We rent inspection gear to harbour contractors, fish farms and dive firms. We need a small tethered underwater inspection vehicle with a gripper; hirers knock it about and our own depot repairs it.

1. About 100 a year. Middle-priced, with repair cost counting as much as purchase price.
2. Works at 150 m and stands 200 m at most, in fresh and sea water, IP68.
3. Fits our transit case, 800 x 460 x 380 mm inside, ready to dive, and weighs no more than 16 kg so that one person can launch it.
4. Runs from our present consoles and tethers: 300 V DC, 300 W, an earth core, RS-485 with its common and a balanced video pair, through an eight-pin connector threaded M16 x 1.5.
5. We haul it back by the tether's strength member: 1,000 N, straight astern.
6. Makes 0.8 m/s ahead without the tether's drag, turns on the spot, and rises or sinks without moving ahead.
7. The gripper opens at least 150 mm at its tips, squeezes with 10 N there, keeps its hold without power, and carries things that weigh 0.5 kg in water.
8. The pilot sees ahead in the dark, and can look 45 degrees up and down and 40 degrees to each side without turning the vehicle.
9. If power fails, it comes up by itself, even from 200 m.
10. It stands upright on a quay or a hard bottom, and survives bumps against walls at 0.5 m/s.
11. The depot changes any thruster in 20 minutes with hand tools, without opening the dry electronics.
12. One fouled thruster must not stop the rest.
13. It may stay in salt water for two weeks at a time.

The designer's answer:

At 200 m the water presses with 2 MPa. That load, the 300 W supply and the case decide most of the layout. In the water, weight and displacement must agree within a few newtons.

**How many thrusters, and where**

I want ahead, turn and lift. Four angled thrusters would add sideways motion, but a 24 V, 3 A motor takes 72 W, and four take 288 W before lamp, controls and converter losses. Three take 216 W, so I use two at the sides and one for lift.

The three share one pod body, so one spare serves the depot once fairing and propeller are changed over. It is 266 mm long from nose tip to shaft end. Stood on top of the hull it would break the 380 mm height at once, so the lift propeller runs in a 96 mm tunnel through the hull and its pod hangs below, 12 mm off the floor. The side pods lie 150 mm out, each strapped to a welded saddle by two hose clips.

**A hull with a hole through it**

A thin 110 mm canister with foam was the other choice. Over the same 536 mm it displaces 5 litres against about 11 for a 170 mm hull with its tunnel, and foam would have to make up much of the difference. Hirers chip foam, so I take the 170 mm hull and no foam.

The midsection is a 6061 sleeve with the tunnel liner welded through it. Its bay is oval: the wall is 11 mm where the tunnel passes and 4 mm at the sides, which leaves 30 mm beside the liner for the harness. At the saddles' flats 3.6 mm remain, and the hoop stress is 2 x 85 / 3.6 = 47 MPa. Beside the seams I estimate up to 67 MPa, where welded metal yields at about 96. That needs a proof test.

For the tubes fore and aft I compare 4 mm aluminium with 12 mm HDPE. Both weigh about 5.7 g per mm of length. HDPE needs no paint, doesn't corrode and shrugs off knocks, so it wins, though it creeps. The front tube keeps its 12 mm, since only 29 mm of it stands free between its flange and the front ring. The longer rear tube has a 16 mm wall (2 x 85 / 16 = 10.6 MPa) and an aluminium ring snapped in to share that load. Each tube joint has two O-rings. The nose is a bought acrylic dome, 110 x 5 mm, at 2 x 55 / 5 = 22 MPa in its short straight skirt, held by an HDPE cone that works as a union nut.

The tether's eye bolt, rated 140 kg, sits in the rear bulkhead. Its 1,000 N goes through six radial M4 screws, then through four M5 flange screws at 250 N each. Under their washers the polyethylene sees 250 / 55 = 4.5 MPa. Its 8 mm flange bends at about 6 x 250 x 6.5 / (13 x 64) = 12 MPa, and it yields at about 25.

**Inside the pod**

The gearmotor gives 0.38 N m at 1,490 rpm. The propeller should take 0.25 N m and the two lip seals up to 0.10 at 200 m, so 0.03 is left. A 608 bearing carries 20 N of thrust plus the water's push on the 8 mm shaft, 2 x 50 = 100 N. A 688 steadies the tail. A flooded brushless motor would save the seals' drag, but its magnets collect iron grit in harbours.

The side propellers have a pitch of 78 mm, so they would screw forward at 0.078 x 24.8 = 1.9 m/s without slip. I expect 20 N each at standstill. At 0.8 m/s the drag is about 0.5 x 1000 x 0.04 x 0.64 = 13 N, with a drag coefficient of 1.

**Gripper and camera**

The gripper is a sealed 38 mm tube clamped to the front cross bar. A gearmotor turns an M8 screw, which pulls a bronze rod. A clevis on the rod has two pins in slotted jaws, so one motor moves both. The rated 300 N, half to each jaw on a 14 mm lever, gives 2,100 N mm, or 14 N at tips 146 mm out. The brief's 10 N needs 1,460, so friction may eat 30%. At 190 rpm the 10.2 mm stroke takes 2.6 s. The screw's slope, 1.25 / (3.14 x 7.2) = 0.055, is below its friction of about 0.1. It can't be driven backwards, so the grip holds without power. Rubber buffers on either side of its bearing soften both ends of the stroke.

A fixed camera would need the whole vehicle to pitch. Inside the dome a two-axis gimbal gives 50 degrees of tilt and 45 of pan each way. Its micro servos are rated 0.07 N m; some 60 g at 10 mm needs 0.006. The 10 W lamp sits 119 mm below the camera.

**Making a hundred a year**

That volume pays for no injection moulds. Hull parts, pods and ducts are turned; propellers and strut fairings are printed in PA12; skids are cut from HDPE sheet; brackets and tray are laser-cut and bent. Only the jaws, with their curved ribbed fingers, are investment cast, in 316.

**Wiring, assembly, service**

An isolated converter makes 24 V. It and two boards sit on an aluminium tray bolted to the rear bulkhead, which leads their heat to the water. Each thruster and the gripper has its own current limit and fuse; a thruster that stays at 3.6 A for a second is switched off. Outside cables run under the hull to plugs in the stern, inside a guard ring. Lamp, gripper and thruster plugs have 3, 4 and 2 poles, so those kinds can't be swapped.

The welded midsection comes first, then tubes, pods, nose and stern, then gripper, bars and skids, and last the cable plugs and trim plates. To open the stern, the depot unplugs the cables, removes the guard and the radial screws, then runs three M4 screws into jacking threads.

Steel plates on keel studs set the trim. Seven sit aft to balance the gripper. Sea water lifts 14.2 x 0.025 = 0.36 kg more, so for the sea five more plates go on, each 65 g in water.

**Check against the brief**

- Volume: these processes suit it. Cost: not costed; purchase and repair are both to be worked out.
- Depth and IP68: to be tested, with the weld seams as the point to watch.
- Case: met in length and height; the width is to be checked with the rails on. About 723 mm over fingertips and guard, 414 over the ducts, 356 to the top of the handle.
- Mass: to be weighed. 13.6 kg budgeted, an estimated 14.0 with cables and 14.4 with the plates for the sea, which leaves 1.6 kg for the longer tube and the rails.
- Tether connector and signals: met, M16 x 1.5 with eight pins: two for supply, one earth, three RS-485, two video. Power: to be measured. Rated loads of about 10.5 A at 24 V draw 280 W through a 90% converter. With every motor at its limit it would be 12.5 A and 333 W, so the controller throttles the thrusters to hold the total at 10.8 A, or 288 W, which leaves 12 W for the tether's loss. It slows those below their own limit first, so that a fouled one is still switched off. The 90% is a guess, so the converter is to be measured and the cap set to suit.
- Recovery pull: met on the stresses above.
- Speed: to be tested. Turning on the spot and straight lift: met by the layout, unladen.
- Gripper: 195 mm opening, met near the surface; at 150 m the water holds the rod in with 1.5 x 113 = 170 of the rated 300 N, so opening there is to be tested; hold without power, met; 10 N, to be tested. Carrying 0.5 kg: to be tested. The lift thruster's 15 N exceeds the 4.9 N load, but with that load so far forward the vehicle hangs some 24 degrees nose down. The camera then looks up only 50 - 24 = 26 degrees, and the lift thruster also drives it ahead with up to 6 N. That stays open: lower ballast or a float for such loads has to be worked out.
- Viewing angles: met while it hangs level, 50 and 45 degrees. Light: to be tested.
- Coming up dead: missed with 0.5 kg in the jaws, which keep their hold and outweigh the lift; with empty jaws, to be tested. It floats with about 2 N in fresh water, and I estimate that creep of the tubes takes 1.2 N at 200 m. A heavy tether would use up the rest. It must float with more than 4.9 + 1.2 = 6.1 N plus the tether's share, so the front tube has to grow; its length, its wall and the trim are to be worked out.
- Standing upright: met, on two splayed skids 68 mm out; its centre of mass is lower than 212 mm, so it tips only past 17 degrees; under water the lift thruster has to hold it down against its lift, 2 N now and over 6 N with the longer tube. Bumps: missed as it stands. A duct gives about 1 mm per 100 N, so a square hit closes the 1.5 mm tip gap after 0.1 J, while the vehicle brings 1.7 J. I expect blades to rub. Polyethylene rails on the hull must stand outside the ducts and take the hit, within the 23 mm a side that the case leaves, and still let the side pods out. Their brackets are to be worked out, and their give is to be tested with twice the 1.7 J, since broadside the hull carries about its own mass of water along. Ahead, the jaws meet a wall before the dome does; whether fingers and clamps stand that blow is to be worked out. Astern, the guard ends some 7 mm behind the cable loops; one 25 mm shorter would let them touch first.
- Thruster change: to be timed. Side pods need two clips, a cable tie and a plug. The lift propeller comes up out of the tunnel and sideways under the handle, and its pod then slides down out of its collar. The blades are 15 mm high, and over their tips the handle stands 28 mm off the hull. A flatter arch of 78 mm radius would leave 13; a skid and both cross bars would then have to come off before the keel drops, and I'd expect that to miss the 20 minutes.
- Fouled thruster: to be tested; each has its own limit and fuse, so the rest should run on.
- Two weeks in salt water: seven zinc anodes, to be tested.

The model that follows has neither the longer front tube nor the rails. It can't be released until both are in.

design.py (build123d, millimetres) builds the pieces and their assembly, and ends with product, the parts list, where each made piece names the folder of its shop programs. Its other words: bodies: what moves as one, the first standing still; joins: how the copies of a body hold; joints: a tree, each at 0 in the pose drawn; stops: copies that meet at the end of a range; loops: pins that close a linkage; couples: gears, screws, belts and cables; cables: drawn only; order: each copy with the way it comes from, and how far; show: about six seconds of the product at work; along: threaded on before the wire is fixed; yearly: how many are made in a year; spec: the ratings, loads, sizes and flows of such a product; drives: what moves each axis; tools: tool points with their payload; balances: it walks, flies, swims or balances. Part 1 of 4:

FILE: design.py
"""Small tethered inspection ROV with a gripper. x runs aft, y to starboard, z up; x = 0 is the tunnel's axis."""

from collections import namedtuple
from math import acos, asin, atan, cos, degrees, radians, sin, sqrt, tan

from build123d import *


# ---------------------------------------------------------------- sizes

# Hull. Its round pieces are drawn along z, measured from the tunnel's axis.
HULL_Z, HULL_D = 212, 170
MID_END, FRONT_END, REAR_END = 100, 194, 302
TUNNEL_D = 96
LINER_D, LINER_WAIST_D, LINER_WAIST, LINER_COLLAR = 112, 101, 35, 55
SLEEVE_BORE, SLEEVE_BORE_W, SLEEVE_NECK_BORE, WEB_AT, SCALLOP_D, SCALLOP_R, FLAT_DEPTH = 148, 162, 135, 95, 80, 27, 0.4
SEAT_D, BAY_D, RELIEF_D, RELIEF_L = 146, 138, 149, 12
SPIGOT_D, SPIGOT_L, SPIGOT_BORE, LAND_D = SEAT_D - 0.2, 33, 132, RELIEF_D - 0.2
SLEEVE_END, FLANGE_BORE, FLANGE_T, FLANGE_SCREW_R = 124, 114, 8, 62.5
FLANGE_END = SLEEVE_END + FLANGE_T
STIFFENER_AT, STIFFENER_L, STIFFENER_D, STIFFENER_BORE = 194, 12, 139, 123
HULL_RING, HULL_CORD, HULL_GROOVE_W, HULL_GROOVE_DEPTH = 140, 3.5, 4.7, 2.7
SLEEVE_GROOVES, END_GROOVES = (105, 113.5), (30, 22)
HULL_SCREW_BACK, HULL_SCREW_ANGLES = 7, range(0, 360, 60)
JACK_R, JACK_ANGLES = 79, (30, 150, 270)
CONE_BACK, CONE_FACE, CONE_FACE_D = 196.3, 228, 114
DOME_D, DOME_WALL, DOME_CENTRE = 110, 5, 242
DOME_SEAT, DOME_FLANGE_D, DOME_FLANGE_T, CONE_THREAD, RIM_ROOT, RING_BORE = 208, 124, 6, 132, 199, 124
DECK, DECK_T, DECK_POCKET_D, DECK_HOLE_D = 222, 3, 90, 16
BAND_END, STERN = 308, 358
BULKHEAD_FACE, BULKHEAD_BACK, RECESS_D, POCKET_D, BOSS_D, BOSS_END = 294, 305, 128, 122, 20, 283
PORT_R, PORT_ANGLES, VENT_ANGLE, TETHER_R = 46, range(100, 261, 40), 40, 36
EARTH_AT, EARTH_LUG_T, EARTH_LUG_L, DECK_EARTH_R, LEAK_PROBE_R = (17, 15), 0.8, 9, 36, 56
ANODE_D, POD_ANODE_D, ANODE_T, STERN_ANODE_R, STERN_ANODE_ANGLE, KEEL_ANODE_X = 25, 16, 6, 32, 72, 160
CAP_BORE, CAP_SCREW_R, CAP_SCREW_SEAT, CAP_NOTCH_W, CAP_NOTCH_SILL = 122, 68, 327, 50, 313
HANDLE_D, HANDLE_SPAN, HANDLE_R = 9, 130, 66

# Thruster pods, drawn along z with the side pods' stations.
POD_OFFSET, POD_DROP, POD_CLOCK, POD_D = 150, 3, 20, 46
LIFT_POD_Z, LIFT_POD_CLOCK = 121, 215
POD_TIP, POD_CONE, POD_FRONT, POD_LINE, POD_JOINT, POD_TAIL, POD_END = -109, -85, -79, -56, 33, 54, 64
NOSE_D, NOSE_SEAM_D, NOSE_SEAM_W, NOSE_SCREW_R, NOSE_SCREW_SEAT = 48, 44, 1.5, 18.5, -83
NOSE_BORE, NOSE_FLOOR = 28, -94
GLAND_AT, GLAND_SEAT_R, GLAND_SEAT_W, VALVE_AT, VALVE_SEAT_R = -87.5, 14.5, 17, -67, 22
POD_ANODE_AT, POD_ANODE_SEAT_R = -69.5, 21.5
MOTOR_BACK, MOTOR_WALL, MOTOR_SCREW_R = -59, 36, 13
COUPLING_FRONT, COUPLING_SCREW, COUPLING_FLOAT_D, KEY_W, KEY_REACH = 37, 53, 6.2, 2, 4
NUT_D, NUT_FRONT, NUT_THREAD_L, NUT_BORE, NUT_SLOT_W, NUT_SLOT_DEPTH = 24, 40.5, 7, 17.5, 3, 1.5
THRUST_BEARING, TAIL_BEARING, SHAFT_SEALS, NECK_END = 59, 88, (97, 102.5), 108
SHAFT_FRONT, SHAFT_FLAT, SHAFT_FLAT_R, SHAFT_COLLAR_D, SHAFT_TAIL_D, SHAFT_END = 47, (50, 56), 2.5, 10.5, 7, 157
FAIRING_END, FAIRING_SCREW_R, FAIRING_SCREW_SEAT = 120, 18, 68
DUCT_D, DUCT_MOUTH_D, DUCT_FRONT, DUCT_BACK, DUCT_SCREW_AT, DUCT_SCREW_SPREAD = 114, 108, 114, 160, 120, 4.5
DUCT_BORE, DUCT_THROAT = 104, (116, 148)
STRUT_ANGLES, STRUT_ROOT, STRUT_TIP = (45, 135, 225, 315), (102, 120, 5), (116, 126, 3.5)  # leading edge, trailing edge, thickness
HUB_D, HUB_FRONT, HUB_BACK, DRIVE_PIN_AT = 22, 122, 146, 124
BLADES, BLADE_FRONT, BLADE_ANGLE, TIP_GAP = 4, 129, 66, 1.5
SIDE_PITCH, LIFT_PITCH = 78, 82  # held still at 1490 rpm they take 0.25 N m and push 20 and 15 N
SADDLE_L, SADDLE_T, SADDLE_SCREW, CLIP_X, CLIP_SLOT_R, CLIP_W, CLIP_T, CLIP_TEETH = 76, 12, (33, 55), 21, 30, 12, 0.6, 28
KEEL_FRONT, KEEL_BACK, KEEL_END, KEEL_W, KEEL_T = -132, 254, TUNNEL_D / 2 + 1, 26, 5
KEEL_RELIEF_W, KEEL_RELIEF_DEPTH, KEEL_STUD_X, WELD_STUD_L, WELD_STUD_FOOT = 12, 1.2, (-90, -72, 72, 90), 18, 0.8
KEEL_WEB_END, KEEL_WEB_H, KEEL_WEB_SEAT, KEEL_WEB_SLOT = 60, (24, 12), 1, KEEL_T + 0.2
TRIM_AFT, TRIM_PLATES, TRIM_FORE, TRIM_ARM_W = (208, 242), (3, 4), (-66, 33), 14
TRIM_L, TRIM_W, TRIM_T, TRIM_STUD_L = 60, 32, 5, 40
KEEL_TOP = HULL_Z - sqrt((HULL_D / 2) ** 2 - (KEEL_RELIEF_W / 2) ** 2)
COLLAR_D, COLLAR_L = 54, 42
COLLAR_RING_D, COLLAR_RING_L, COLLAR_SLIT_L, COLLAR_SLIT_W, COLLAR_SEAT_W = 64, 12, 32, 3, 8

# Skids: x along the hull, y up the plate. Corners are (x, y, radius).
SKID_T, SKID_Y, SKID_SPLAY, SKID_EDGE_R, WINDOW_R, WINDOW_EDGE_R = 12, 68, 8, 2, 2.1, 1
SKID_TOP, WINDOW_LOW, WINDOW_HIGH = 118, 26, 98
LUG_X, LUG_SCREW_UP, LUG_TOP, LUG_L, LUG_T, LUG_DROP = 84, 134, 142, 20, 12, 59
LIMITERS = {6: (6.2, 8), 8: (8.2, 10)}  # bore and outside of the sleeve on each size of bolt
BAR_X, BAR_Z, BAR_D, STUD_UP, STUD_DEPTH, STUD_PAD_D = 112, 70, 14, 72, 15, 19
SKID_HALF = [(135, 0, 25), (186, 31, 25), (210, 76, 25), (187, SKID_TOP, 22), (LUG_X + 14, SKID_TOP, 8), (LUG_X + 8, LUG_TOP, 6), (LUG_X - 8, LUG_TOP, 6), (LUG_X - 14, SKID_TOP, 8)]
SKID_WINDOWS = [
    [(-179, 48), (-143, WINDOW_LOW), (-138, WINDOW_LOW), (-166, WINDOW_HIGH), (-179, WINDOW_HIGH)],
    [(-131, 40), (-108, WINDOW_HIGH), (-154, WINDOW_HIGH)],
    [(-123, WINDOW_LOW), (-56, WINDOW_LOW), (-85, WINDOW_HIGH), (-93, WINDOW_HIGH)],
    [(-48, 40), (-25, WINDOW_HIGH), (-72, WINDOW_HIGH)],
    [(-41, WINDOW_LOW), (-4, WINDOW_LOW), (-4, WINDOW_HIGH), (-11, WINDOW_HIGH)],
    [(8, 38), (53, 38), (53, WINDOW_LOW), (67, WINDOW_LOW), (96, WINDOW_HIGH), (8, WINDOW_HIGH)],
    [(92, 57), (108, 57), (100, 77)],
    [(81, WINDOW_LOW), (126, WINDOW_LOW), (118, 45), (88, 45)],
    [(140, WINDOW_LOW), (147, WINDOW_LOW), (147, WINDOW_HIGH), (108, WINDOW_HIGH)],
    [(159, 33), (184, 48), (184, WINDOW_HIGH), (159, WINDOW_HIGH)],
]
CABLE_CLIP_X, RAIL_H = 17, SKID_TOP - WINDOW_HIGH

# Lamp and gripper, drawn along z with their stations on the hull.
LAMP_Z, LAMP_D, LAMP_HEAD_D, LAMP_FACE, LAMP_BACK, BEZEL_T, BEZEL_SCREW_R = 93, 26, 64, -192, -98, 5, 28.5
LAMP_HEAD_END, LENS_D, LENS_RIM_D, LENS_RIM_T, LENS_RISE = -175, 44, 48, 6, 8
LED_FLOOR, LED_SCREW_R, LAMP_BORE = -174, 11.5, 16
GRIP_Z, GRIP_D, GRIP_FRONT, GRIP_BACK, GRIP_END, GRIP_NECK_D = 41, 38, -163, -64, -62, 26
GRIP_BEARING, GRIP_MOTOR, GRIP_MOTOR_L, GRIP_MOTOR_SCREW_R = -163, -135, 50, 8.5
BUFFER_BORE, BUFFER_D, BUFFER_T, BUFFER_SQUEEZE, SHIM_T = 19, 25, 3, 0.3, 0.5
GRIP_CAP_FLOOR, GRIP_CAP_L, GRIP_CAP_SCREW = -70.5, 16, -67.5
MOTOR_SHAFT_D, MOTOR_SHAFT_L, MOTOR_SHAFT_FLAT, MOTOR_SHAFT_SEAT = 4, 12, 1.5, 6
ROD_D, ROD_L, ROD_HOLE, ROD_GROOVES, LEAD, LEAD_SCREW_TIP = 12, 31.5, 24, (-190, -185), 1.25, -189
ROD_BUSH_D, ROD_BUSH_L, ROD_BORE = 15, 8, 12.2
STUB_D, STUB_L, ROD_PIN_D, ROD_PIN_L, ROD_PIN_AT = 6, 5.8, 2.5, 16, 2.9
HEAD_FRONT, HEAD_BACK, HEAD_H, WINDOW_FRONT, WINDOW_BACK, WINDOW_H, POST_W = -240, -192, 29, -234, -200, 20.6, 17
HEAD_CHAMFER, WINDOW_CORNER, POST_HOLE_D, NECK_SCREW_X, NECK_SCREW_SEAT = 0.6, 4.3, 4, -196, 18.5
PIVOT_X, PIVOT_Y, PIVOT_D, JAW_HUB_R, JAW_HUB_H = -219, 20, 7, 16.5, 20
FINGER_FACE = [(-10, -6.5), (-28, -4), (-55, 3.5), (-82, 8.5), (-102, 2.5), (-122, -0.9), (-146, 0.8)]
FINGER_CURVE = Edge.make_spline([Vector(p) for p in FINGER_FACE])
JAW_SHUT = min(degrees(asin(PIVOT_Y / p.length) - atan(p.Y / p.X)) for p in FINGER_CURVE.positions([k / 100 for k in range(90, 101)]))  # the tips meet
JAW_SWING, OVERTRAVEL = 40, 1
PIN_Y, PIN_D, TONGUE_R, TONGUE_W, TONGUE_T = 6, 4, 17.5, 9.6, 6
LEVER = PIVOT_Y - PIN_Y
TONGUE_ANGLE = JAW_SWING / 2 - JAW_SHUT
PIN_X, PIN_REACH = PIVOT_X + LEVER * tan(radians(TONGUE_ANGLE)), LEVER * tan(radians(JAW_SWING / 2))
ROD_SHUT, ROD_OPEN = PIVOT_X + PIN_REACH - PIN_X, PIVOT_X - PIN_REACH - PIN_X
CLEVIS_W, CLEVIS_H, CLEVIS_SLOT, CLEVIS_FLOOR = 20, 12, 6.6, 7
CLEVIS_NOSE, CLEVIS_BACK = PIVOT_X - PIN_REACH - WINDOW_FRONT, WINDOW_BACK - PIVOT_X - PIN_REACH - OVERTRAVEL  # its nose is the open stop; its back stays clear when the jaws are shut
FINGER_H, FINGER_T, RIB_T, RIB_H, PIT, PIT_PITCH, PIT_DEPTH = 15, 3.5, 4, 7.5, 1.8, 3.8, 0.6
CLAMP_X, CLAMP_T, CLAMP_WALL, CLAMP_WAIST, CLAMP_EAR_W, CLAMP_EAR, CLAMP_SLIT = (-150, -BAR_X - 13), (20, 26), 4, 22, 18, 31, 1.5
PINCH_DOWN, PINCH_SEAT, PINCH_SPREAD, ROLL_SCREW_ANGLE = 25.5, 8, 5, 38
TENON_W, TENON_TOP, TENON_PLAY = 10, 126, 0.3

# Camera gimbal, drawn about the point where its axes cross.
CAMERA_X, CAMERA_D, CAMERA_BACK, CAMERA_L, CAMERA_SCREW_Y = -252, 22, -15, 20, 5
CRADLE_W, CRADLE_H, CRADLE_WALL, CRADLE_L = 50, 40, 3, 10
SHEET_T, SHEET_R, CARRIER_W, CARRIER_TAIL, CARRIER_TOE = 2, 2, 16, 25, 5
SERVO_NOSE, SERVO_TAIL, SERVO_W, SERVO_SCREWS, SERVO_TAB_T, HORN_TOP, HORN_SCREW_R = -4.5, 19, 8, (-7, 21.5), 1, 6, 5.5
BUSH_D, BUSH_BORE, BUSH_L, BUSH_GAP = 5, 2.1, 4, 1
CARRIER_TOP, CARRIER_BOTTOM = CRADLE_H / 2 - CRADLE_WALL - HORN_TOP, CRADLE_WALL - CRADLE_H / 2 + BUSH_GAP
SERVO_ARM_Y, PIVOT_ARM_Y = CRADLE_W / 2 + HORN_TOP, CRADLE_W / 2 + BUSH_GAP
ARM_L, ARM_W, FOOT_W, FOOT_L, FOOT_SCREW = -DECK - CAMERA_X, 15, 30, 13, (8.5, 10.5)
SERVO_ARM_NOSE, PIVOT_ARM_NOSE = (10, 4), (7, 7)  # length ahead of the tilt axis, corner radius
TILT_RANGE, PAN_RANGE = 50, 45

# Electronics
TRAY_FRONT, TRAY_W, TRAY_T, TRAY_R, TRAY_NOTCH, TRAY_TAB_W, TRAY_TAB_H, TRAY_SCREW = 142, 108, 4, 4, 282, 30, 27, (43, 18)
CONVERTER_X, CONVERTER_SIZE, CONVERTER_HOLES, CONVERTER_FOOT = 264, (36, 95, 10), (13, 43), 4
BOARD_T, BOARD_HOLE_D, STANDOFF_H, SPACER_H = 1.6, 3.2, 6, 70
POWER_X, POWER_SIZE, POWER_HOLES = 196, (104, 100), (47, 45)
CONTROL_X, CONTROL_SIZE, CONTROL_HOLES = 196, (84, 70), (37, 30)
CAMERA_BOARD_D, CAMERA_BOARD_HOLES = 76, (23, 23)
POWER_PLUGS = {"lamp": (30, 45), "gripper": (45, 29), "port": (45, 9), "lift": (45, -11), "starboard": (45, -31), "supply": (30, -44), "control": (-44, 0)}
BRIDGE_X, THERMAL_PAD = 24, (30, 76)
CONTROL_PLUGS = {"tether": (36, 0), "depth": (36, 17), "leak": (36, -15), "power": (-35, 0), "camera": (-8, -29)}
CAMERA_PLUGS = {"control": (0, 27), "tilt": (0, -23), "pan": (-22, 0), "camera": (22, 0)}

# Standard parts
PITCH = {2: 0.4, 2.5: 0.45, 3: 0.5, 4: 0.7, 5: 0.8, 6: 1, 8: 1.25}
TAP_DRILL = {2: 1.6, 2.5: 2.05, 3: 2.5, 4: 3.3, 5: 4.2, 6: 5, 8: 6.8, 10: 9, 16: 14.5, 20: 19}
CLEARANCE = {2: 2.4, 2.5: 2.9, 3: 3.4, 4: 4.5, 5: 5.5, 6: 6.6, 8: 8.5}
CAP_HEAD = {2: (3.8, 1.5), 2.5: (4.5, 2), 3: (5.5, 2.5), 4: (7, 3), 5: (8.5, 4), 6: (10, 5)}  # ISO 4762: head, key
BEARINGS = {"608": (8, 12.5, 22, 7), "688": (8, 10.6, 16, 5), "6000": (10, 15.1, 26, 8)}  # bore, inner ring, outside, width
WASHERS = {4: (4.3, 9, 0.8), 5: (5.3, 10, 1), 6: (6.4, 12, 1.6), 8: (8.4, 16, 1.6)}  # ISO 7089
LOCKNUTS = {6: (10, 5.2, 7), 8: (13, 6.8, 9.2)}  # ISO 7040
SHAFT_SEAT_D, SCREW_SEAT_D, TAIL_SEAT_D = 8.005, 10.005, 16.01  # bearing seats, k5 and H7
SHAFT_LAND_D = 7.98  # ground for the lip seals
PIN_PRESS = 0.03  # dowel holes are reamed this much under size
SMALL_CORD, SMALL_GROOVE_W, SMALL_GROOVE_DEPTH = 1.5, 2, 1.15
SPIGOT_SHORT, SPIGOT_LONG = 14, 25
PENETRATOR_H, PENETRATOR_THREAD, PLUG_H, SOCKET_THREAD = 18, 7, 20, 11
LEAD_PLUG, LEAD_SOCKET_H = (6.5, 5, 8), 5  # it passes a penetrator's tapped hole

# ---------------------------------------------------------------- features

UP, DOWN = Vector(0, 0, 1), Vector(0, 0, -1)
ON_BASE = (Align.CENTER, Align.CENTER, Align.MIN)
Round = namedtuple("Round", "profile grooves bore_grooves threads", defaults=((), (), ()))
Drill = namedtuple("Drill", "at along d depth tap thread pitch sink ream", defaults=(None,) * 5)


def polar(r, angle, z=0):
    return Vector(r * cos(radians(angle)), r * sin(radians(angle)), z)


def corners(x, y):
    return [(sx * x, sy * y) for sx in (-1, 1) for sy in (-1, 1)]


def contour(*points):
    """A closed half section from (diameter, z) corners; a third number chamfers that corner. Gives (radius, z)."""
    out, flat = [], [Vector(p[0] / 2, p[1]) for p in points]
    for k, p in enumerate(points):
        neighbours = (flat[k - 1], flat[(k + 1) % len(flat)])
        out += [flat[k] + (n - flat[k]).normalized() * p[2] for n in neighbours] if len(p) > 2 else [flat[k]]
    return [(v.X, v.Y) for v in out]


def thread(male, d, pitch, start, end):
    return {"male": male, "d": d, "pitch": pitch, "from": [0, 0, start], "to": [0, 0, end]}


def tapped(at, along, size, length, pitch=None):
    return Drill(Vector(at), Vector(along), TAP_DRILL[size], length + 2 * (pitch or PITCH[size]), size, length, pitch)


def plain(at, along, d, depth, sink=None, ream=None):
    return Drill(Vector(at), Vector(along), d, depth, sink=sink, ream=ream)


def spin(profile, mode=Mode.ADD):
    with BuildSketch(Plane.XZ) as section:
        with BuildLine():
            Polyline(*profile, close=True)
        make_face()
    revolve(section.sketch, Axis.Z, mode=mode)


def disc(d, start, end, mode=Mode.ADD):
    with Locations((0, 0, min(start, end))):
        Cylinder(d / 2, abs(end - start), align=ON_BASE, mode=mode)


def block(x0, x1, y0, y1, z0, z1, mode=Mode.ADD):
    with Locations(((x0 + x1) / 2, (y0 + y1) / 2, (z0 + z1) / 2)):
        Box(abs(x1 - x0), abs(y1 - y0), abs(z1 - z0), mode=mode)


def turn(shape):
    """Revolves a Round and cuts its grooves, which are (z, width, root diameter)."""
    spin(shape.profile)
    for z, width, root in shape.grooves:
        spin(contour((root, z), (2 * HULL_D, z), (2 * HULL_D, z + width), (root, z + width)), Mode.SUBTRACT)
    for z, width, root in shape.bore_grooves:
        disc(root, z, z + width, Mode.SUBTRACT)


def drill(holes):
    """Drilled holes with their points; threads stand at the major diameter."""
    for h in holes:
        d, mouth = h.ream or h.d, h.sink or h.tap or h.ream or h.d
        steps = [(h.tap, h.thread), (d, h.thread)] if h.tap else [(h.sink, 0), (d, (h.sink - d) / 2)] if h.sink else []
        with BuildSketch(Plane.XZ) as section:
            with BuildLine():
                Polyline(*contour((0, -1), (mouth, -1), *steps, (d, h.depth), (0, h.depth + 0.3 * d)), close=True)
            make_face()
        place = Plane(h.at, z_dir=h.along)
        revolve(place * section.sketch, Axis(h.at, h.along), mode=Mode.SUBTRACT)


def spot_face(at, outward, d, height=30):
    with Locations(Plane(at, z_dir=outward)):
        Cylinder(d / 2, height, align=ON_BASE, mode=Mode.SUBTRACT)


def counterbore(holes, d):
    for h in holes:
        spot_face(h.at, -h.along, d)
    drill(holes)


def hexagon(across, start, end, mode=Mode.ADD):
    with BuildSketch(Plane.XY.offset(start)) as section:
        RegularPolygon(across / 2, 6, major_radius=False)
    extrude(section.sketch, end - start, mode=mode)


def outline(points, plane=Plane.XY):
    """A flat outline from (x, y, radius) corners."""
    with BuildSketch() as sketch:
        with BuildLine():
            Polyline(*[p[:2] for p in points], close=True)
        make_face()
        for x, y, r in (p for p in points if p[2]):
            fillet(sketch.vertices().sort_by_distance((x, y, 0))[0], r)
    face = sketch.sketch.face()
    return plane * (face if face.normal_at().Z > 0 else -face)


def spigot(face, way, seal_d, thread_d, length=SPIGOT_SHORT):
    """The male half of a screwed, sealed joint, from its shoulder to its end: corners, O-ring groove, thread."""
    at = lambda short: face + way * (length - short)
    points = [(seal_d - 0.1, face), (seal_d - 0.1, at(8.6)), (thread_d, at(8)), (thread_d, at(0), 0.7)]
    return points, (face + 3 * way - SMALL_GROOVE_W / 2, SMALL_GROOVE_W, seal_d - 2 * SMALL_GROOVE_DEPTH), thread(True, thread_d, 1, at(0), at(6.5))


def socket(face, way, seal_d, thread_d, length=SPIGOT_SHORT):
    """The female half, from its mouth to the end of the thread's run-out: corners, thread."""
    at = lambda short: face + way * (length - short)
    points = [(seal_d, face, 0.6), (seal_d, at(6.5)), (thread_d, at(6.5)), (thread_d, at(-1)), (thread_d - 1.1, at(-1)), (thread_d - 1.1, at(-4))]
    return points, thread(False, thread_d, 1, at(6.5), at(-1))


def lead_plug_outline(grip=0):
    """One corner is cut off as its key."""
    x, y = LEAD_PLUG[0] / 2 + grip, LEAD_PLUG[1] / 2 + grip
    return outline([(-x, -y, 0), (x, -y, 0), (x, y - 1.5, 0), (x - 1.5, y, 0), (-x, y, 0)])


def lead_socket(face, way):
    """The shroud for a lead plug, on the back of a bought unit."""
    x, y = LEAD_PLUG[0] / 2 + 1, LEAD_PLUG[1] / 2 + 1
    block(-x, x, -y, y, face, face + way * LEAD_SOCKET_H)
    extrude(Pos(0, 0, face) * lead_plug_outline(), way * LEAD_SOCKET_H, mode=Mode.SUBTRACT)


def hull_grooves(starts):
    return [(z, HULL_GROOVE_W, SEAT_D - 2 * HULL_GROOVE_DEPTH) for z in starts]


def angle_section(length, leg, t, r):
    """A sheet bent once: its outer corner at the origin, one leg along -x and the other along +y."""
    return [(0, 0, r + t), (0, leg, 0), (-t, leg, 0), (-t, t, r), (-length, t, 0), (-length, 0, 0)]


# ---------------------------------------------------------------- hull

def sleeve_shape(stock=0):
    """stock: what the spigots keep until after welding."""
    half = [(HULL_D, MID_END + stock), (SPIGOT_D + 2 * stock, MID_END + stock), (SPIGOT_D + 2 * stock, SLEEVE_END, 1.5), (FLANGE_BORE, SLEEVE_END, 1)]
    bays = [(0, WEB_AT, SLEEVE_BORE), (WEB_AT, SLEEVE_END - FLANGE_T, SLEEVE_NECK_BORE)]
    return Round(contour(*half, *[(p[0], -p[1], *p[2:]) for p in half[::-1]]), hull_grooves([*SLEEVE_GROOVES, *[-z - HULL_GROOVE_W for z in SLEEVE_GROOVES]]),
                 [(min(s * a, s * b), b - a, d) for s in (1, -1) for a, b, d in bays])


SLEEVE = sleeve_shape()
FLAT_R = HULL_D / 2 - FLAT_DEPTH
# Flats that locate the handle, the saddles and the lugs for welding: angle from the top, and the (middle, length) of each.
SLEEVE_FLATS = {0: [(s * HANDLE_SPAN / 2, HANDLE_D + 3) for s in (-1, 1)], **{s * (90 + POD_DROP): [(0, SADDLE_L + 0.4)] for s in (-1, 1)},
                **{s * (90 + LUG_DROP): [(z, LUG_L + 0.4) for z in (-LUG_X, LUG_X)] for s in (-1, 1)}}
FLANGE_SCREWS = [polar(FLANGE_SCREW_R, a) for a in STRUT_ANGLES]
SLEEVE_HOLES = [tapped(p + UP * s * SLEEVE_END, DOWN * s, 5, FLANGE_T + 2) for s in (-1, 1) for p in FLANGE_SCREWS]
SCALLOPS = [polar(SCALLOP_R, a + 45) for a in STRUT_ANGLES]


def sleeve_bay():
    with BuildSketch() as sketch:
        SlotOverall(SLEEVE_BORE_W, SLEEVE_BORE, rotation=90)
    return sketch.sketch


def make_hull_sleeve():
    """The midsection's pressure shell. Its bay is oval: the wall is 11 where the tunnel passes and 4 at the sides.
    At 200 m it works at 62 MPa beside the liner's seams and 67 in their corners; the welded metal yields at 96. Its spigots are finished after welding."""
    with BuildPart() as part:
        turn(SLEEVE)
        extrude(sleeve_bay(), WEB_AT, both=True, mode=Mode.SUBTRACT)
        with Locations(*SCALLOPS):  # lighten the flanges between their screws
            for s in (-1, 1):
                disc(SCALLOP_D, s * (SLEEVE_END - FLANGE_T), s * SLEEVE_END, Mode.SUBTRACT)
        Cylinder(LINER_D / 2, HULL_D + 2, rotation=(0, 90, 0), mode=Mode.SUBTRACT)
        for angle, flats in SLEEVE_FLATS.items():
            for z, length in flats:
                with Locations(Rot(0, 0, angle) * Pos(HULL_D / 2, 0, z)):
                    Box(2 * FLAT_DEPTH, HULL_D / 4, length, mode=Mode.SUBTRACT)
        drill(SLEEVE_HOLES)
    return part.part


LINER_HALF = [(LINER_WAIST_D, LINER_WAIST), (LINER_D - 0.1, LINER_COLLAR), (LINER_D - 0.1, HULL_D / 2), (TUNNEL_D, HULL_D / 2)]
LINER = Round(contour(*LINER_HALF, *[(d, -z) for d, z in LINER_HALF[::-1]]))


def make_tunnel_liner():
    """Its thick ends share the sleeve's hoop load round the tunnel; they are welded through its wall and dressed flush. The harness passes beside its waist, through a gap of 30."""
    with BuildPart() as part:
        turn(LINER)
        Cylinder(HULL_D / 2, HULL_D, rotation=(0, 90, 0), mode=Mode.INTERSECT)
    return part.part


def tube_shape(end):
    """The screw holes open into a relief, so that no O-ring touches them. Only the long rear tube needs a thicker wall and a ring between its seats."""
    seat, long = end - SPIGOT_L - 1, end == REAR_END
    bay = [(SEAT_D, seat), (BAY_D, seat, 1), (BAY_D, FLANGE_END)] if long else [(SEAT_D, FLANGE_END)]
    return Round(contour((HULL_D, MID_END), (HULL_D, end, 0.5), (RELIEF_D, end, 0.5), (RELIEF_D, end - RELIEF_L), (SEAT_D, end - RELIEF_L - 3.5), *bay,
                         (FLANGE_BORE, FLANGE_END), (FLANGE_BORE, SLEEVE_END), (SEAT_D, SLEEVE_END), (SEAT_D, MID_END, 1.5)),
                 bore_grooves=[(STIFFENER_AT, STIFFENER_L + 0.2, STIFFENER_D)] * long)


def hull_screw_angles(end):
    """The nose has no screw underneath."""
    return [a for a in HULL_SCREW_ANGLES if end == REAR_END or a != 180]


def tube_holes(end):
    flange = [plain(p + UP * SLEEVE_END, UP, CLEARANCE[5], FLANGE_T + 1) for p in FLANGE_SCREWS]
    return flange + [plain(polar(HULL_D / 2, a, end - HULL_SCREW_BACK), polar(-1, a), CLEARANCE[4], 12, sink=9) for a in hull_screw_angles(end)]


def end_spigot(end):
    """Behind its O-rings it steps up to the land that takes the hull screws."""
    return [(SPIGOT_D, end - SPIGOT_L, 1.5), (SPIGOT_D, end - RELIEF_L), (LAND_D, end - RELIEF_L + 1.5), (LAND_D, end)]


def end_holes(end, rim):
    """For the hull screws, and three jacking threads in the rim: cap screws run in there push the end out of its tube."""
    return ([tapped(polar(LAND_D / 2, a, end - HULL_SCREW_BACK), polar(-1, a), 4, 8.6) for a in hull_screw_angles(end)]
            + [tapped(polar(JACK_R, a, end), UP, 4, rim + 1.5) for a in JACK_ANGLES])


def hull_tube(end):
    with BuildPart() as part:
        turn(tube_shape(end))
        drill(tube_holes(end))
    return part.part


def make_front_tube():
    return hull_tube(FRONT_END)


def make_rear_tube():
    return hull_tube(REAR_END)


STIFFENER = Round(contour((STIFFENER_BORE, 0, 0.5), (STIFFENER_D - 0.1, 0, 1), (STIFFENER_D - 0.1, STIFFENER_L, 0.3), (STIFFENER_BORE, STIFFENER_L, 0.5)))


def make_stiffening_ring():
    """Snaps into its groove while the rear tube is warm. With it the polyethylene works at 8 MPa at 200 m."""
    with BuildPart() as part:
        turn(STIFFENER)
    return part.part


DOME_BORE = DOME_D - 2 * DOME_WALL
DOME_GROOVE = (DOME_SEAT + 5, 4, DOME_BORE - 4.6)
FRONT_RING = Round(
    contour(*end_spigot(FRONT_END), (HULL_D - 4, FRONT_END), (HULL_D - 4, FRONT_END + 2), (SEAT_D, RIM_ROOT), (CONE_THREAD, RIM_ROOT),
            (CONE_THREAD, DOME_SEAT, 1.3), (DOME_BORE - 0.2, DOME_SEAT), (DOME_BORE - 0.2, DECK, 1), (DECK_HOLE_D, DECK, 0.5), (DECK_HOLE_D, DECK - DECK_T),
            (DECK_POCKET_D, DECK - DECK_T), (DECK_POCKET_D, DOME_SEAT - 4), (DOME_D, DOME_SEAT - 4), (RING_BORE, RIM_ROOT - 1), (RING_BORE, FRONT_END - 10), (SEAT_D - 11, FRONT_END - 13), (SEAT_D - 11, FRONT_END - SPIGOT_L, 0.5)),
    [*hull_grooves(FRONT_END - z for z in END_GROOVES), DOME_GROOVE], threads=[thread(True, CONE_THREAD, 2, DOME_SEAT, RIM_ROOT + 2)])
FOOT_SCREWS = [(s * FOOT_SCREW[1], y) for y in (SERVO_ARM_Y + FOOT_SCREW[0], -PIVOT_ARM_Y - FOOT_SCREW[0]) for s in (-1, 1)]
DECK_EARTH = Vector(-DECK_EARTH_R, 0, DECK - DECK_T)
FRONT_RING_HOLES = [*end_holes(FRONT_END, 4), *[tapped((x, y, DECK), DOWN, 3, DECK_T + 1) for x, y in FOOT_SCREWS + corners(*CAMERA_BOARD_HOLES)], tapped(DECK_EARTH + UP * DECK_T, DOWN, 4, DECK_T + 1.5)]


def make_front_ring():
    """Stiffens the tube's mouth, seats the dome and carries the camera. Its tapered rim passes the water's 33 kN at 200 m to the tube."""
    with BuildPart() as part:
        turn(FRONT_RING)
        drill(FRONT_RING_HOLES)
    return part.part


CONE = Round(
    contour((HULL_D, CONE_BACK), (HULL_D, CONE_BACK + 1.5), (CONE_FACE_D, CONE_FACE), (DOME_D + 0.4, CONE_FACE), (DOME_D + 0.4, DOME_SEAT + DOME_FLANGE_T, 0.5),
            (CONE_THREAD - 2.2, DOME_SEAT + DOME_FLANGE_T), (CONE_THREAD - 2.2, DOME_SEAT + 2), (CONE_THREAD, DOME_SEAT + 2), (CONE_THREAD, RIM_ROOT + 2), (CONE_THREAD + 1, RIM_ROOT + 2),
            (CONE_THREAD + 1, RIM_ROOT + 0.3, 0.5), (SEAT_D, RIM_ROOT + 0.3), (HULL_D - 4, CONE_BACK)),
    threads=[thread(False, CONE_THREAD, 2, RIM_ROOT + 2, DOME_SEAT + 2)])


def make_nose_cone():
    """A union nut that holds the dome's flange on the front ring."""
    with BuildPart() as part:
        turn(CONE)
    return part.part


def make_dome():
    with BuildPart() as part:
        with BuildSketch(Plane.XZ):
            with BuildLine():
                rim = DOME_SEAT + DOME_FLANGE_T
                Polyline(*contour((DOME_BORE, DOME_CENTRE), (DOME_BORE, DOME_SEAT, 1), (DOME_FLANGE_D, DOME_SEAT), (DOME_FLANGE_D, rim), (DOME_D, rim), (DOME_D, DOME_CENTRE)))
                CenterArc((0, DOME_CENTRE), DOME_D / 2, 0, 90)
                CenterArc((0, DOME_CENTRE), DOME_BORE / 2, 0, 90)
                Line((0, DOME_CENTRE + DOME_D / 2), (0, DOME_CENTRE + DOME_BORE / 2))
            make_face()
        revolve(axis=Axis.Z)
    return part.part


BULKHEAD = Round(
    contour((0, BOSS_END), (SPIGOT_BORE, BOSS_END), (SPIGOT_BORE, REAR_END - SPIGOT_L, 0.5), *end_spigot(REAR_END), (HULL_D, REAR_END, 0.3),
            (HULL_D, BAND_END, 0.3), (RECESS_D, BAND_END, 0.5), (RECESS_D, BULKHEAD_BACK), (0, BULKHEAD_BACK)), hull_grooves(REAR_END - z for z in END_GROOVES))
PORTS = [polar(PORT_R, a, BULKHEAD_BACK) for a in PORT_ANGLES]
VENT, DEPTH_PORT = (polar(PORT_R, s * VENT_ANGLE, BULKHEAD_BACK) for s in (1, -1))
TETHER, EARTHS = Vector(TETHER_R, 0, BULKHEAD_BACK), [Vector(EARTH_AT[0], s * EARTH_AT[1], BULKHEAD_FACE) for s in (-1, 1)]
STERN_ANODE_HOLES = [tapped(polar(STERN_ANODE_R, s * STERN_ANODE_ANGLE, BULKHEAD_BACK), DOWN, 6, 5.5) for s in (-1, 1)]
CAP_SCREWS = [polar(CAP_SCREW_R, a + 30) for a in HULL_SCREW_ANGLES]
TRAY_SCREWS = [Vector(TRAY_SCREW[1], s * TRAY_SCREW[0], BULKHEAD_FACE) for s in (-1, 1)]
BULKHEAD_HOLES = [
    *end_holes(REAR_END, BAND_END - REAR_END), *[tapped(p, DOWN, 10, 13, 1) for p in (*PORTS, VENT, DEPTH_PORT)], tapped(TETHER, DOWN, 16, 14, 1.5), tapped((0, 0, BULKHEAD_BACK), DOWN, 8, 15),
    *[tapped(p + UP * BAND_END, DOWN, 4, 7.5) for p in CAP_SCREWS], *[tapped(p, UP, 4, 7.1) for p in (*TRAY_SCREWS, *EARTHS)], *STERN_ANODE_HOLES]


def make_rear_bulkhead():
    """It takes the tether's pull and cools the tray, and its ports lie near the stern, within a finger's reach. Two anodes stand among their stainless fittings."""
    with BuildPart() as part:
        turn(BULKHEAD)
        disc(POCKET_D, BOSS_END, BULKHEAD_FACE, Mode.SUBTRACT)
        disc(BOSS_D, BOSS_END, BULKHEAD_FACE)  # for the eye bolt
        drill(BULKHEAD_HOLES)
    return part.part


STERN_CAP = Round(contour((HULL_D, BAND_END, 0.5), (HULL_D, STERN, 1), (HULL_D - 14, STERN, 1), (HULL_D - 14, CAP_SCREW_SEAT), (CAP_BORE, CAP_SCREW_SEAT, 1),
                          (CAP_BORE, BULKHEAD_BACK + 0.3), (RECESS_D - 0.3, BULKHEAD_BACK + 0.3, 0.5), (RECESS_D - 0.3, BAND_END)))
CAP_SCREW_HOLES = [plain(p + UP * CAP_SCREW_SEAT, DOWN, CLEARANCE[4], CAP_SCREW_SEAT - BAND_END + 1) for p in CAP_SCREWS]


def make_stern_cap():
    """A guard ring round the plugs; it ends behind the cables' loops, so that it meets a wall first."""
    with BuildPart() as part:
        turn(STERN_CAP)
        block(-HULL_D, 0, -CAP_NOTCH_W / 2, CAP_NOTCH_W / 2, CAP_NOTCH_SILL, STERN, Mode.SUBTRACT)  # way for the cables
        drill(CAP_SCREW_HOLES)
    return part.part


HANDLE_SWEEP = 2 * (90 - degrees(acos(HANDLE_SPAN / 2 / HANDLE_R)))
HANDLE_SINK = HANDLE_R * cos(radians(HANDLE_SWEEP / 2))


def make_handle():
    """A bent rod that lies in XY; its feet are cut flat on y = 0. The lift propeller comes out sideways under its arch."""
    with BuildPart() as part:
        with Locations((0, -HANDLE_SINK)):
            Torus(HANDLE_R, HANDLE_D / 2)
        block(-HULL_D, HULL_D, -HULL_D, 0, -HANDLE_D, HANDLE_D, Mode.SUBTRACT)
    return part.part


SADDLE_ROOT = POD_OFFSET - FLAT_R
SADDLE_HOLES = [tapped((s * SADDLE_SCREW[0], SADDLE_SCREW[1], SADDLE_T / 2), DOWN, 3, 7) for s in (-1, 1)]


def saddle_slots():
    with BuildSketch() as sketch:
        with Locations((-CLIP_X, CLIP_SLOT_R + 4), (CLIP_X, CLIP_SLOT_R + 4)):
            SlotOverall(CLIP_W + 10, 8)
    return sketch.faces()


def make_pod_saddle():
    """The pod's axis is x; the hull lies toward +y. The screw at its forward corner takes the tie of the pod's cable."""
    with BuildPart() as part:
        block(-SADDLE_L / 2, SADDLE_L / 2, POD_D / 4, SADDLE_ROOT, -SADDLE_T / 2, SADDLE_T / 2)
        Cylinder(POD_D / 2, SADDLE_L, rotation=(0, 90, 0), mode=Mode.SUBTRACT)
        extrude(saddle_slots(), SADDLE_T, both=True, mode=Mode.SUBTRACT)
        drill(SADDLE_HOLES)
    return part.part


def skid_point(up, inward=0):
    """(y, z) of a point on the starboard skid's inner face, or inboard of it."""
    s, c = sin(radians(SKID_SPLAY)), cos(radians(SKID_SPLAY))
    return Vector(SKID_Y - up * s - inward * c, up * c - inward * s + SKID_EDGE_R * (1 - c - s))


def lug_height(inward):
    """Where the lug's top lies on the sleeve's flat."""
    normal = polar(1, -LUG_DROP)
    return (FLAT_R - (skid_point(0, inward) - Vector(0, HULL_Z)).dot(normal)) / (skid_point(1) - skid_point(0)).dot(normal) - LUG_SCREW_UP


LUG_SECTION = [(-7, 0), (-7, -LUG_T), (lug_height(LUG_T), -LUG_T), (lug_height(0), 0)]
LUG_HOLES = [tapped((0, 0, 0), DOWN, 6, LUG_T + 2)]


def make_skid_lug():
    with BuildPart() as part:
        with BuildSketch(Plane.YZ):
            Polygon(*LUG_SECTION, align=None)
        extrude(amount=LUG_L / 2, both=True)
        drill(LUG_HOLES)
    return part.part


def keel_outline(end):
    """From the tunnel's rim to its far end. The fore keel has an arm for the trim studs, and a window for the rear clamp's tenon."""
    s = 1 if end > 0 else -1
    with BuildSketch() as sketch:
        with Locations(((s * KEEL_END + end) / 2, 0)):
            RectangleRounded(abs(end) - KEEL_END, KEEL_W, 4)
        if end == KEEL_FRONT:
            with Locations((TRIM_FORE[0], 0)):
                SlotCenterToCenter(2 * TRIM_FORE[1], TRIM_ARM_W, rotation=90)
            fillet(sketch.vertices().filter_by(lambda v: abs(v.X - TRIM_FORE[0]) < TRIM_ARM_W / 2 + 1 and abs(v.Y) < KEEL_W), 4)
            with Locations((-BAR_X, 0)):
                Rectangle(CLAMP_T[1] + 2 * TENON_PLAY, TENON_W + 2 * TENON_PLAY, mode=Mode.SUBTRACT)
        Rectangle(2 * KEEL_WEB_END + 0.2, KEEL_WEB_SLOT, mode=Mode.SUBTRACT)
        with Locations(*[(x, 0) for x in KEEL_STUD_X]):
            Circle(CLEARANCE[6] / 2, mode=Mode.SUBTRACT)
    return sketch.sketch


AFT_TRIM_HOLES = [plain((x, 0, -KEEL_T), UP, 6, KEEL_T) for x in TRIM_AFT]  # for clinch studs
FORE_TRIM_HOLES = [plain((TRIM_FORE[0], s * TRIM_FORE[1], -KEEL_T), UP, 6, KEEL_T) for s in (-1, 1)]
KEEL_ANODE_HOLE = tapped((KEEL_ANODE_X, 0, -KEEL_T), UP, 6, KEEL_T + 1)


def keel_half(end, holes):
    """It stops short of the tunnel's mouth; the edges of its relief bear on the hull."""
    with BuildPart() as part:
        extrude(keel_outline(end), -KEEL_T)
        block(0, end, -KEEL_RELIEF_W / 2, KEEL_RELIEF_W / 2, -KEEL_RELIEF_DEPTH, 0, Mode.SUBTRACT)
        drill(holes)
    return part.part


def make_keel():
    return keel_half(KEEL_BACK, [*AFT_TRIM_HOLES, KEEL_ANODE_HOLE])


def make_fore_keel():
    return keel_half(KEEL_FRONT, FORE_TRIM_HOLES)


KEEL_WEB_ROOT = COLLAR_D / 2 - KEEL_WEB_SEAT


def keel_web_outline():
    return outline([(KEEL_WEB_ROOT, 0, 0), (KEEL_WEB_END, 0, 0), (KEEL_WEB_END, -KEEL_WEB_H[1], 4), (KEEL_WEB_ROOT, -KEEL_WEB_H[0], 0)])


def make_keel_web():
    """Two of them carry the collar across the tunnel's mouth, edge-on to the stream."""
    with BuildPart() as part:
        extrude(keel_web_outline(), KEEL_T)
    return part.part


def make_trim_weight():
    """The ballast, under the keel: five at most on a stud. Those aft balance the gripper; the fore studs take theirs in the sea."""
    with BuildPart() as part:
        with BuildSketch():
            RectangleRounded(TRIM_L, TRIM_W, 4)
        extrude(amount=TRIM_T)
        Hole(CLEARANCE[6] / 2)
    return part.part


def collar_shape(stock=0):
    """stock: what the bore keeps until after welding."""
    bore, lead_in = POD_D + 0.04 - 2 * stock, 0.6 + stock
    return Round(contour((bore, -COLLAR_L, lead_in), (COLLAR_RING_D, -COLLAR_L, 0.6), (COLLAR_RING_D, COLLAR_RING_L - COLLAR_L, 0.6), (COLLAR_D, COLLAR_RING_L - COLLAR_L), (COLLAR_D, 0, 1.5), (bore, 0, lead_in)))


COLLAR_SCREW = Vector(27.5, -6, COLLAR_RING_L / 2 - COLLAR_L)
COLLAR_HOLES = [plain(COLLAR_SCREW, (0, 1, 0), CLEARANCE[4], 5), tapped((COLLAR_SCREW.X, COLLAR_SLIT_W / 2, COLLAR_SCREW.Z), (0, 1, 0), 4, 18)]


def web_seat(side):
    """The floor of the groove that locates a web."""
    with BuildSketch(Plane.XZ.offset(-side * KEEL_WEB_ROOT)) as sketch:
        with Locations((0, -KEEL_WEB_H[0] / 2)):
            SlotCenterToCenter(KEEL_WEB_H[0], KEEL_WEB_SLOT, rotation=90)
    return sketch.sketch.face()


def make_thruster_collar():
    """Bored and slit after it is welded to the webs. A screw draws its slit end onto the vertical pod."""
    with BuildPart() as part:
        turn(collar_shape())
        for side in (-1, 1):
            extrude(web_seat(side), 2 * KEEL_WEB_SEAT, dir=(0, side, 0), mode=Mode.SUBTRACT)
        with BuildSketch(Plane.YZ):
            with Locations((0, -COLLAR_L)):
                SlotOverall(2 * COLLAR_SLIT_L, COLLAR_SLIT_W, rotation=90)
        extrude(amount=COLLAR_RING_D, mode=Mode.SUBTRACT)
        with BuildSketch(Plane(COLLAR_SCREW, x_dir=(1, 0, 0), z_dir=(0, -1, 0))):
            SlotCenterPoint((10, 0), (0, 0), COLLAR_SEAT_W)
        extrude(amount=COLLAR_RING_D, mode=Mode.SUBTRACT)
        drill(COLLAR_HOLES)
    return part.part


# ---------------------------------------------------------------- thrusters

NOSE = Round(
    contour((0, POD_TIP), (2, POD_TIP), (NOSE_D, POD_CONE), (NOSE_D, POD_FRONT - NOSE_SEAM_W, 0.5), (NOSE_SEAM_D, POD_FRONT - NOSE_SEAM_W), (NOSE_SEAM_D, POD_FRONT),
            (NOSE_BORE - 0.1, POD_FRONT), (NOSE_BORE - 0.1, POD_FRONT + 6, 0.5), (16, POD_FRONT + 6, 0.5), (16, NOSE_FLOOR), (0, NOSE_FLOOR)),
    [(POD_FRONT + 2, SMALL_GROOVE_W, NOSE_BORE - 2 * SMALL_GROOVE_DEPTH)])
NOSE_SCREWS = [polar(NOSE_SCREW_R, a, NOSE_SCREW_SEAT) for a in STRUT_ANGLES]
NOSE_HOLES = [plain(p, UP, CLEARANCE[3], 4.5) for p in NOSE_SCREWS]
GLAND_HOLE = tapped((-GLAND_SEAT_R, 0, GLAND_AT), (1, 0, 0), 10, 11, 1)


def make_pod_nose():
    """The penetrator seals on the floor of an open channel; 5 mm of its hexagon stand clear for the spanner."""
    with BuildPart() as part:
        turn(NOSE)
        counterbore(NOSE_HOLES, 6)
        block(-NOSE_D, -GLAND_SEAT_R, -GLAND_SEAT_W / 2, GLAND_SEAT_W / 2, POD_TIP, POD_FRONT, Mode.SUBTRACT)
        drill([GLAND_HOLE])
    return part.part


BARREL_JOINT, TAIL_JOINT = (POD_JOINT, -1, 41, 40), (POD_TAIL, -1, 37, 36)
_mouth, _thread = socket(*BARREL_JOINT)

BARREL = Round(
    contour((NOSE_BORE, POD_FRONT, 0.6), (POD_D, POD_FRONT, 0.8), (POD_D, POD_JOINT, 0.5), *_mouth, (38, POD_JOINT - SPIGOT_SHORT - 5), (38, MOTOR_BACK - 2), (NOSE_BORE, MOTOR_BACK - 2)),
    [(POD_LINE, 0.8, POD_D - 0.6)], [(MOTOR_BACK, 70, POD_D - 4)], [_thread])
VALVE_HOLE = tapped((VALVE_SEAT_R, 0, VALVE_AT), (-1, 0, 0), 6, 10)
POD_ANODE_HOLE = tapped((-POD_ANODE_SEAT_R, 0, POD_ANODE_AT), (1, 0, 0), 3, 4.8)
BARREL_HOLES = [tapped((p.X, p.Y, POD_FRONT), UP, 3, 9) for p in NOSE_SCREWS]


def make_pod_barrel():
    with BuildPart() as part:
        turn(BARREL)
        counterbore([VALVE_HOLE], 12)
        counterbore([POD_ANODE_HOLE], POD_ANODE_D + 1)
        drill(BARREL_HOLES)
    return part.part


_plug, _groove, _male = spigot(*BARREL_JOINT)
_mouth, _thread = socket(*TAIL_JOINT)
TAIL = Round(
    contour(*_plug[::-1], (POD_D, POD_JOINT, 0.5), (POD_D, POD_TAIL, 0.3), *_mouth, (19.05, MOTOR_WALL), (19.05, POD_JOINT, 0.3), (35, POD_JOINT), (35, POD_JOINT - SPIGOT_SHORT, 0.5)),
    [_groove], threads=[_male, _thread])
MOTOR_SCREWS = [polar(MOTOR_SCREW_R, a, MOTOR_WALL) for a in STRUT_ANGLES]
TAIL_HOLES = [plain(p, DOWN, CLEARANCE[3], 4) for p in MOTOR_SCREWS]


def make_pod_tail():
    """Its wall takes the gearbox: a 19 pilot and four M3 on a 26 circle."""
    with BuildPart() as part:
        turn(TAIL)
        drill(TAIL_HOLES)
    return part.part


_plug, _groove, _male = spigot(*TAIL_JOINT)
NUT_SEAT_END = NUT_FRONT + NUT_THREAD_L + 2
HOUSING = Round(
    contour(*_plug[::-1], (POD_D, POD_TAIL, 0.3), (POD_D, POD_END, 0.8), (28, POD_END), (28, POD_END + 6, 1), (20, POD_END + 6), (20, NECK_END, 0.5), (16, NECK_END, 0.5), (16, SHAFT_SEALS[0]),
            (9, SHAFT_SEALS[0]), (9, TAIL_BEARING + 6), (TAIL_SEAT_D, TAIL_BEARING + 6), (TAIL_SEAT_D, TAIL_BEARING), (17, TAIL_BEARING - 2), (17, THRUST_BEARING + 7, 0.5), (22, THRUST_BEARING + 7), (22, THRUST_BEARING - 2),
            (NUT_D - 1.1, THRUST_BEARING - 4), (NUT_D - 1.1, NUT_SEAT_END), (NUT_D, NUT_SEAT_END), (NUT_D, POD_TAIL - SPIGOT_SHORT)),
    [_groove], threads=[_male, thread(False, NUT_D, 1, POD_TAIL - SPIGOT_SHORT, NUT_SEAT_END)])
FAIRING_SCREWS = [polar(FAIRING_SCREW_R, a) for a in (90, 270)]
HOUSING_HOLES = [tapped(p + UP * POD_END, DOWN, 3, 7) for p in FAIRING_SCREWS]


def make_bearing_housing():
    """The thrust bearing locates the shaft; the tail bearing's outer ring slides in and floats."""
    with BuildPart() as part:
        turn(HOUSING)
        drill(HOUSING_HOLES)
    return part.part


BEARING_NUT = Round(
    contour((NUT_BORE, NUT_FRONT, 0.3), (NUT_D, NUT_FRONT, 0.6), (NUT_D, NUT_FRONT + NUT_THREAD_L, 0.7), (21.8, NUT_FRONT + NUT_THREAD_L), (21.8, THRUST_BEARING, 0.3), (NUT_BORE, THRUST_BEARING, 0.5)),
    threads=[thread(True, NUT_D, 1, NUT_FRONT + NUT_THREAD_L, NUT_FRONT)])


def make_bearing_nut():
    """Passes over the coupling and clamps the thrust bearing's outer ring; its slot takes a flat key."""
    with BuildPart() as part:
        turn(BEARING_NUT)
        block(-NUT_D, NUT_D, -NUT_SLOT_W / 2, NUT_SLOT_W / 2, NUT_FRONT, NUT_FRONT + NUT_SLOT_DEPTH, Mode.SUBTRACT)
    return part.part


SHAFT = Round(
    contour((0, SHAFT_FRONT), (5.98, SHAFT_FRONT, 0.5), (5.98, THRUST_BEARING + 0.3), (SHAFT_SEAT_D, THRUST_BEARING + 0.3, 0.3), (SHAFT_SEAT_D, THRUST_BEARING + 7), (SHAFT_COLLAR_D, THRUST_BEARING + 7), (SHAFT_COLLAR_D, TAIL_BEARING),
            (SHAFT_SEAT_D, TAIL_BEARING), (SHAFT_SEAT_D, TAIL_BEARING + 5), (SHAFT_LAND_D, TAIL_BEARING + 6), (SHAFT_LAND_D, NECK_END + 2), (SHAFT_TAIL_D, NECK_END + 4), (SHAFT_TAIL_D, HUB_BACK - 1.5),
            (6, HUB_BACK - 1), (6, SHAFT_END, 0.7), (0, SHAFT_END)), threads=[thread(True, 6, 1, SHAFT_END, HUB_BACK + 1)])
SHAFT_HOLES = [plain((SHAFT_TAIL_D / 2, 0, DRIVE_PIN_AT), (-1, 0, 0), 2.8, SHAFT_TAIL_D + 1, ream=3.05)]


def make_propeller_shaft():
    """Its tail is thinner than the seals' lips, so that they pass the pin hole untouched. The pin slides in, and the hub keeps it."""
    with BuildPart() as part:
        turn(SHAFT)
        block(SHAFT_FLAT_R, 4, -4, 4, *SHAFT_FLAT, Mode.SUBTRACT)
        drill(SHAFT_HOLES)
    return part.part


COUPLING = Round(contour((6, SHAFT_FRONT - 0.5), (COUPLING_FLOAT_D, SHAFT_FRONT - 0.6), (COUPLING_FLOAT_D, COUPLING_FRONT, 0.5), (16, COUPLING_FRONT, 0.5), (16, THRUST_BEARING - 2.5, 0.5), (11.5, THRUST_BEARING - 2.5), (11.5, THRUST_BEARING, 0.3), (6, THRUST_BEARING, 0.5)))
COUPLING_HOLES = [tapped((8, 0, COUPLING_SCREW), (-1, 0, 0), 4, 7.2)]


def make_coupling():
    """Set on the propeller shaft's flat; it floats on the gearbox's shaft and is driven by its key, 2 x 2 to DIN 6885."""
    with BuildPart() as part:
        turn(COUPLING)
        block(-KEY_W / 2, KEY_W / 2, 0, KEY_REACH, COUPLING_FRONT, THRUST_BEARING, Mode.SUBTRACT)
        drill(COUPLING_HOLES)
    return part.part


def fairing():
    spin(contour((43, POD_END), (43, POD_END + 3), (27, 84), (24.5, 90), (24.5, 103), (28, 106), (28, FAIRING_END, 2), (10, FAIRING_END), (10, NECK_END + 0.4),
                 (20.4, NECK_END + 0.4), (20.4, POD_END + 6.5, 0.6), (28.4, POD_END + 6.5), (28.4, POD_END, 0.6)))
    for p in FAIRING_SCREWS:
        spot_face(p + UP * FAIRING_SCREW_SEAT, UP, 6.2, 20)
    drill(plain(p + UP * FAIRING_SCREW_SEAT, DOWN, CLEARANCE[3], 5) for p in FAIRING_SCREWS)


def make_tunnel_fairing():
    with BuildPart() as part:
        fairing()
    return part.part


DUCT_SCREW_ANGLES = [a + s * DUCT_SCREW_SPREAD for a in STRUT_ANGLES for s in (-1, 1)]
STRUT_HOLES = [plain(polar(DUCT_BORE / 2, a, DUCT_SCREW_AT), polar(-1, a), 4, 6) for a in DUCT_SCREW_ANGLES]  # for heat-set inserts


def make_strut_fairing():
    """The pod's black neck, with four tapered struts that end in pads for the duct. 100 N on the duct's side take 1 mm of the tip gap."""
    with BuildPart() as part:
        fairing()
        rim = DUCT_BORE / 2
        for angle in STRUT_ANGLES:
            for r, (front, back, t) in ((11, STRUT_ROOT), (rim - 3, STRUT_TIP)):
                with BuildSketch(Plane(polar(r, angle, (front + back) / 2), x_dir=UP, z_dir=polar(1, angle))):
                    SlotOverall(back - front - 0.4, t)
            loft(ruled=True)
            with BuildSketch(Plane.XZ.rotated((0, 0, angle - 10))):
                with Locations((rim, STRUT_TIP[0])):
                    Rectangle(5, STRUT_TIP[1] - STRUT_TIP[0], align=(Align.MAX, Align.MIN))
            revolve(axis=Axis.Z, revolution_arc=20)
        drill(STRUT_HOLES)
    return part.part


DUCT = Round(contour((DUCT_D, DUCT_FRONT, 0.8), (DUCT_D, DUCT_BACK, 0.8), (DUCT_MOUTH_D, DUCT_BACK), (DUCT_BORE, DUCT_THROAT[1]), (DUCT_BORE, DUCT_THROAT[0]), (DUCT_MOUTH_D, DUCT_FRONT)))
DUCT_HOLES = [plain(polar(DUCT_D / 2, a, DUCT_SCREW_AT), polar(-1, a), CLEARANCE[3], 6) for a in DUCT_SCREW_ANGLES]


def make_duct():
    """Thickest at its throat, so that it stays round when it meets a wall."""
    with BuildPart() as part:
        turn(DUCT)
        drill(DUCT_HOLES)
    return part.part


def propeller(bore, pitch, hand):
    """Square-tipped blades of constant pitch; a slot in the hub takes the drive pin."""
    tip, twist, depth = bore / 2 - TIP_GAP, hand * BLADE_ANGLE, pitch * BLADE_ANGLE / 360
    with BuildPart() as part:
        spin(contour((0, HUB_FRONT), (HUB_D + 2, HUB_FRONT, 1), (HUB_D, HUB_BACK, 2), (0, HUB_BACK)))
        with BuildSketch(Plane.XY.offset(BLADE_FRONT)) as section:
            with BuildLine():
                half = degrees(atan(6 / tip))
                edge = CenterArc((0, 0), tip, -half, 2 * half)
                Polyline(edge @ 1, (9, 2.5), (9, -2.5), edge @ 0)
            make_face()
        blade = Solid.extrude_linear_with_rotation(section.sketch.face(), (0, 0, BLADE_FRONT), (0, 0, depth), twist)
        blade &= Cylinder(bore, 2 * HUB_BACK, arc_size=abs(twist), align=None, rotation=(0, 0, min(twist, 0)), mode=Mode.PRIVATE)  # blunts the edges
        with PolarLocations(0, BLADES, start_angle=-twist / 2):
            add(blade)
        disc(SHAFT_TAIL_D + 0.2, HUB_FRONT, HUB_BACK, Mode.SUBTRACT)
        block(-8.5, 8.5, -1.6, 1.6, HUB_FRONT, DRIVE_PIN_AT + 1.5, Mode.SUBTRACT)
    return part.part
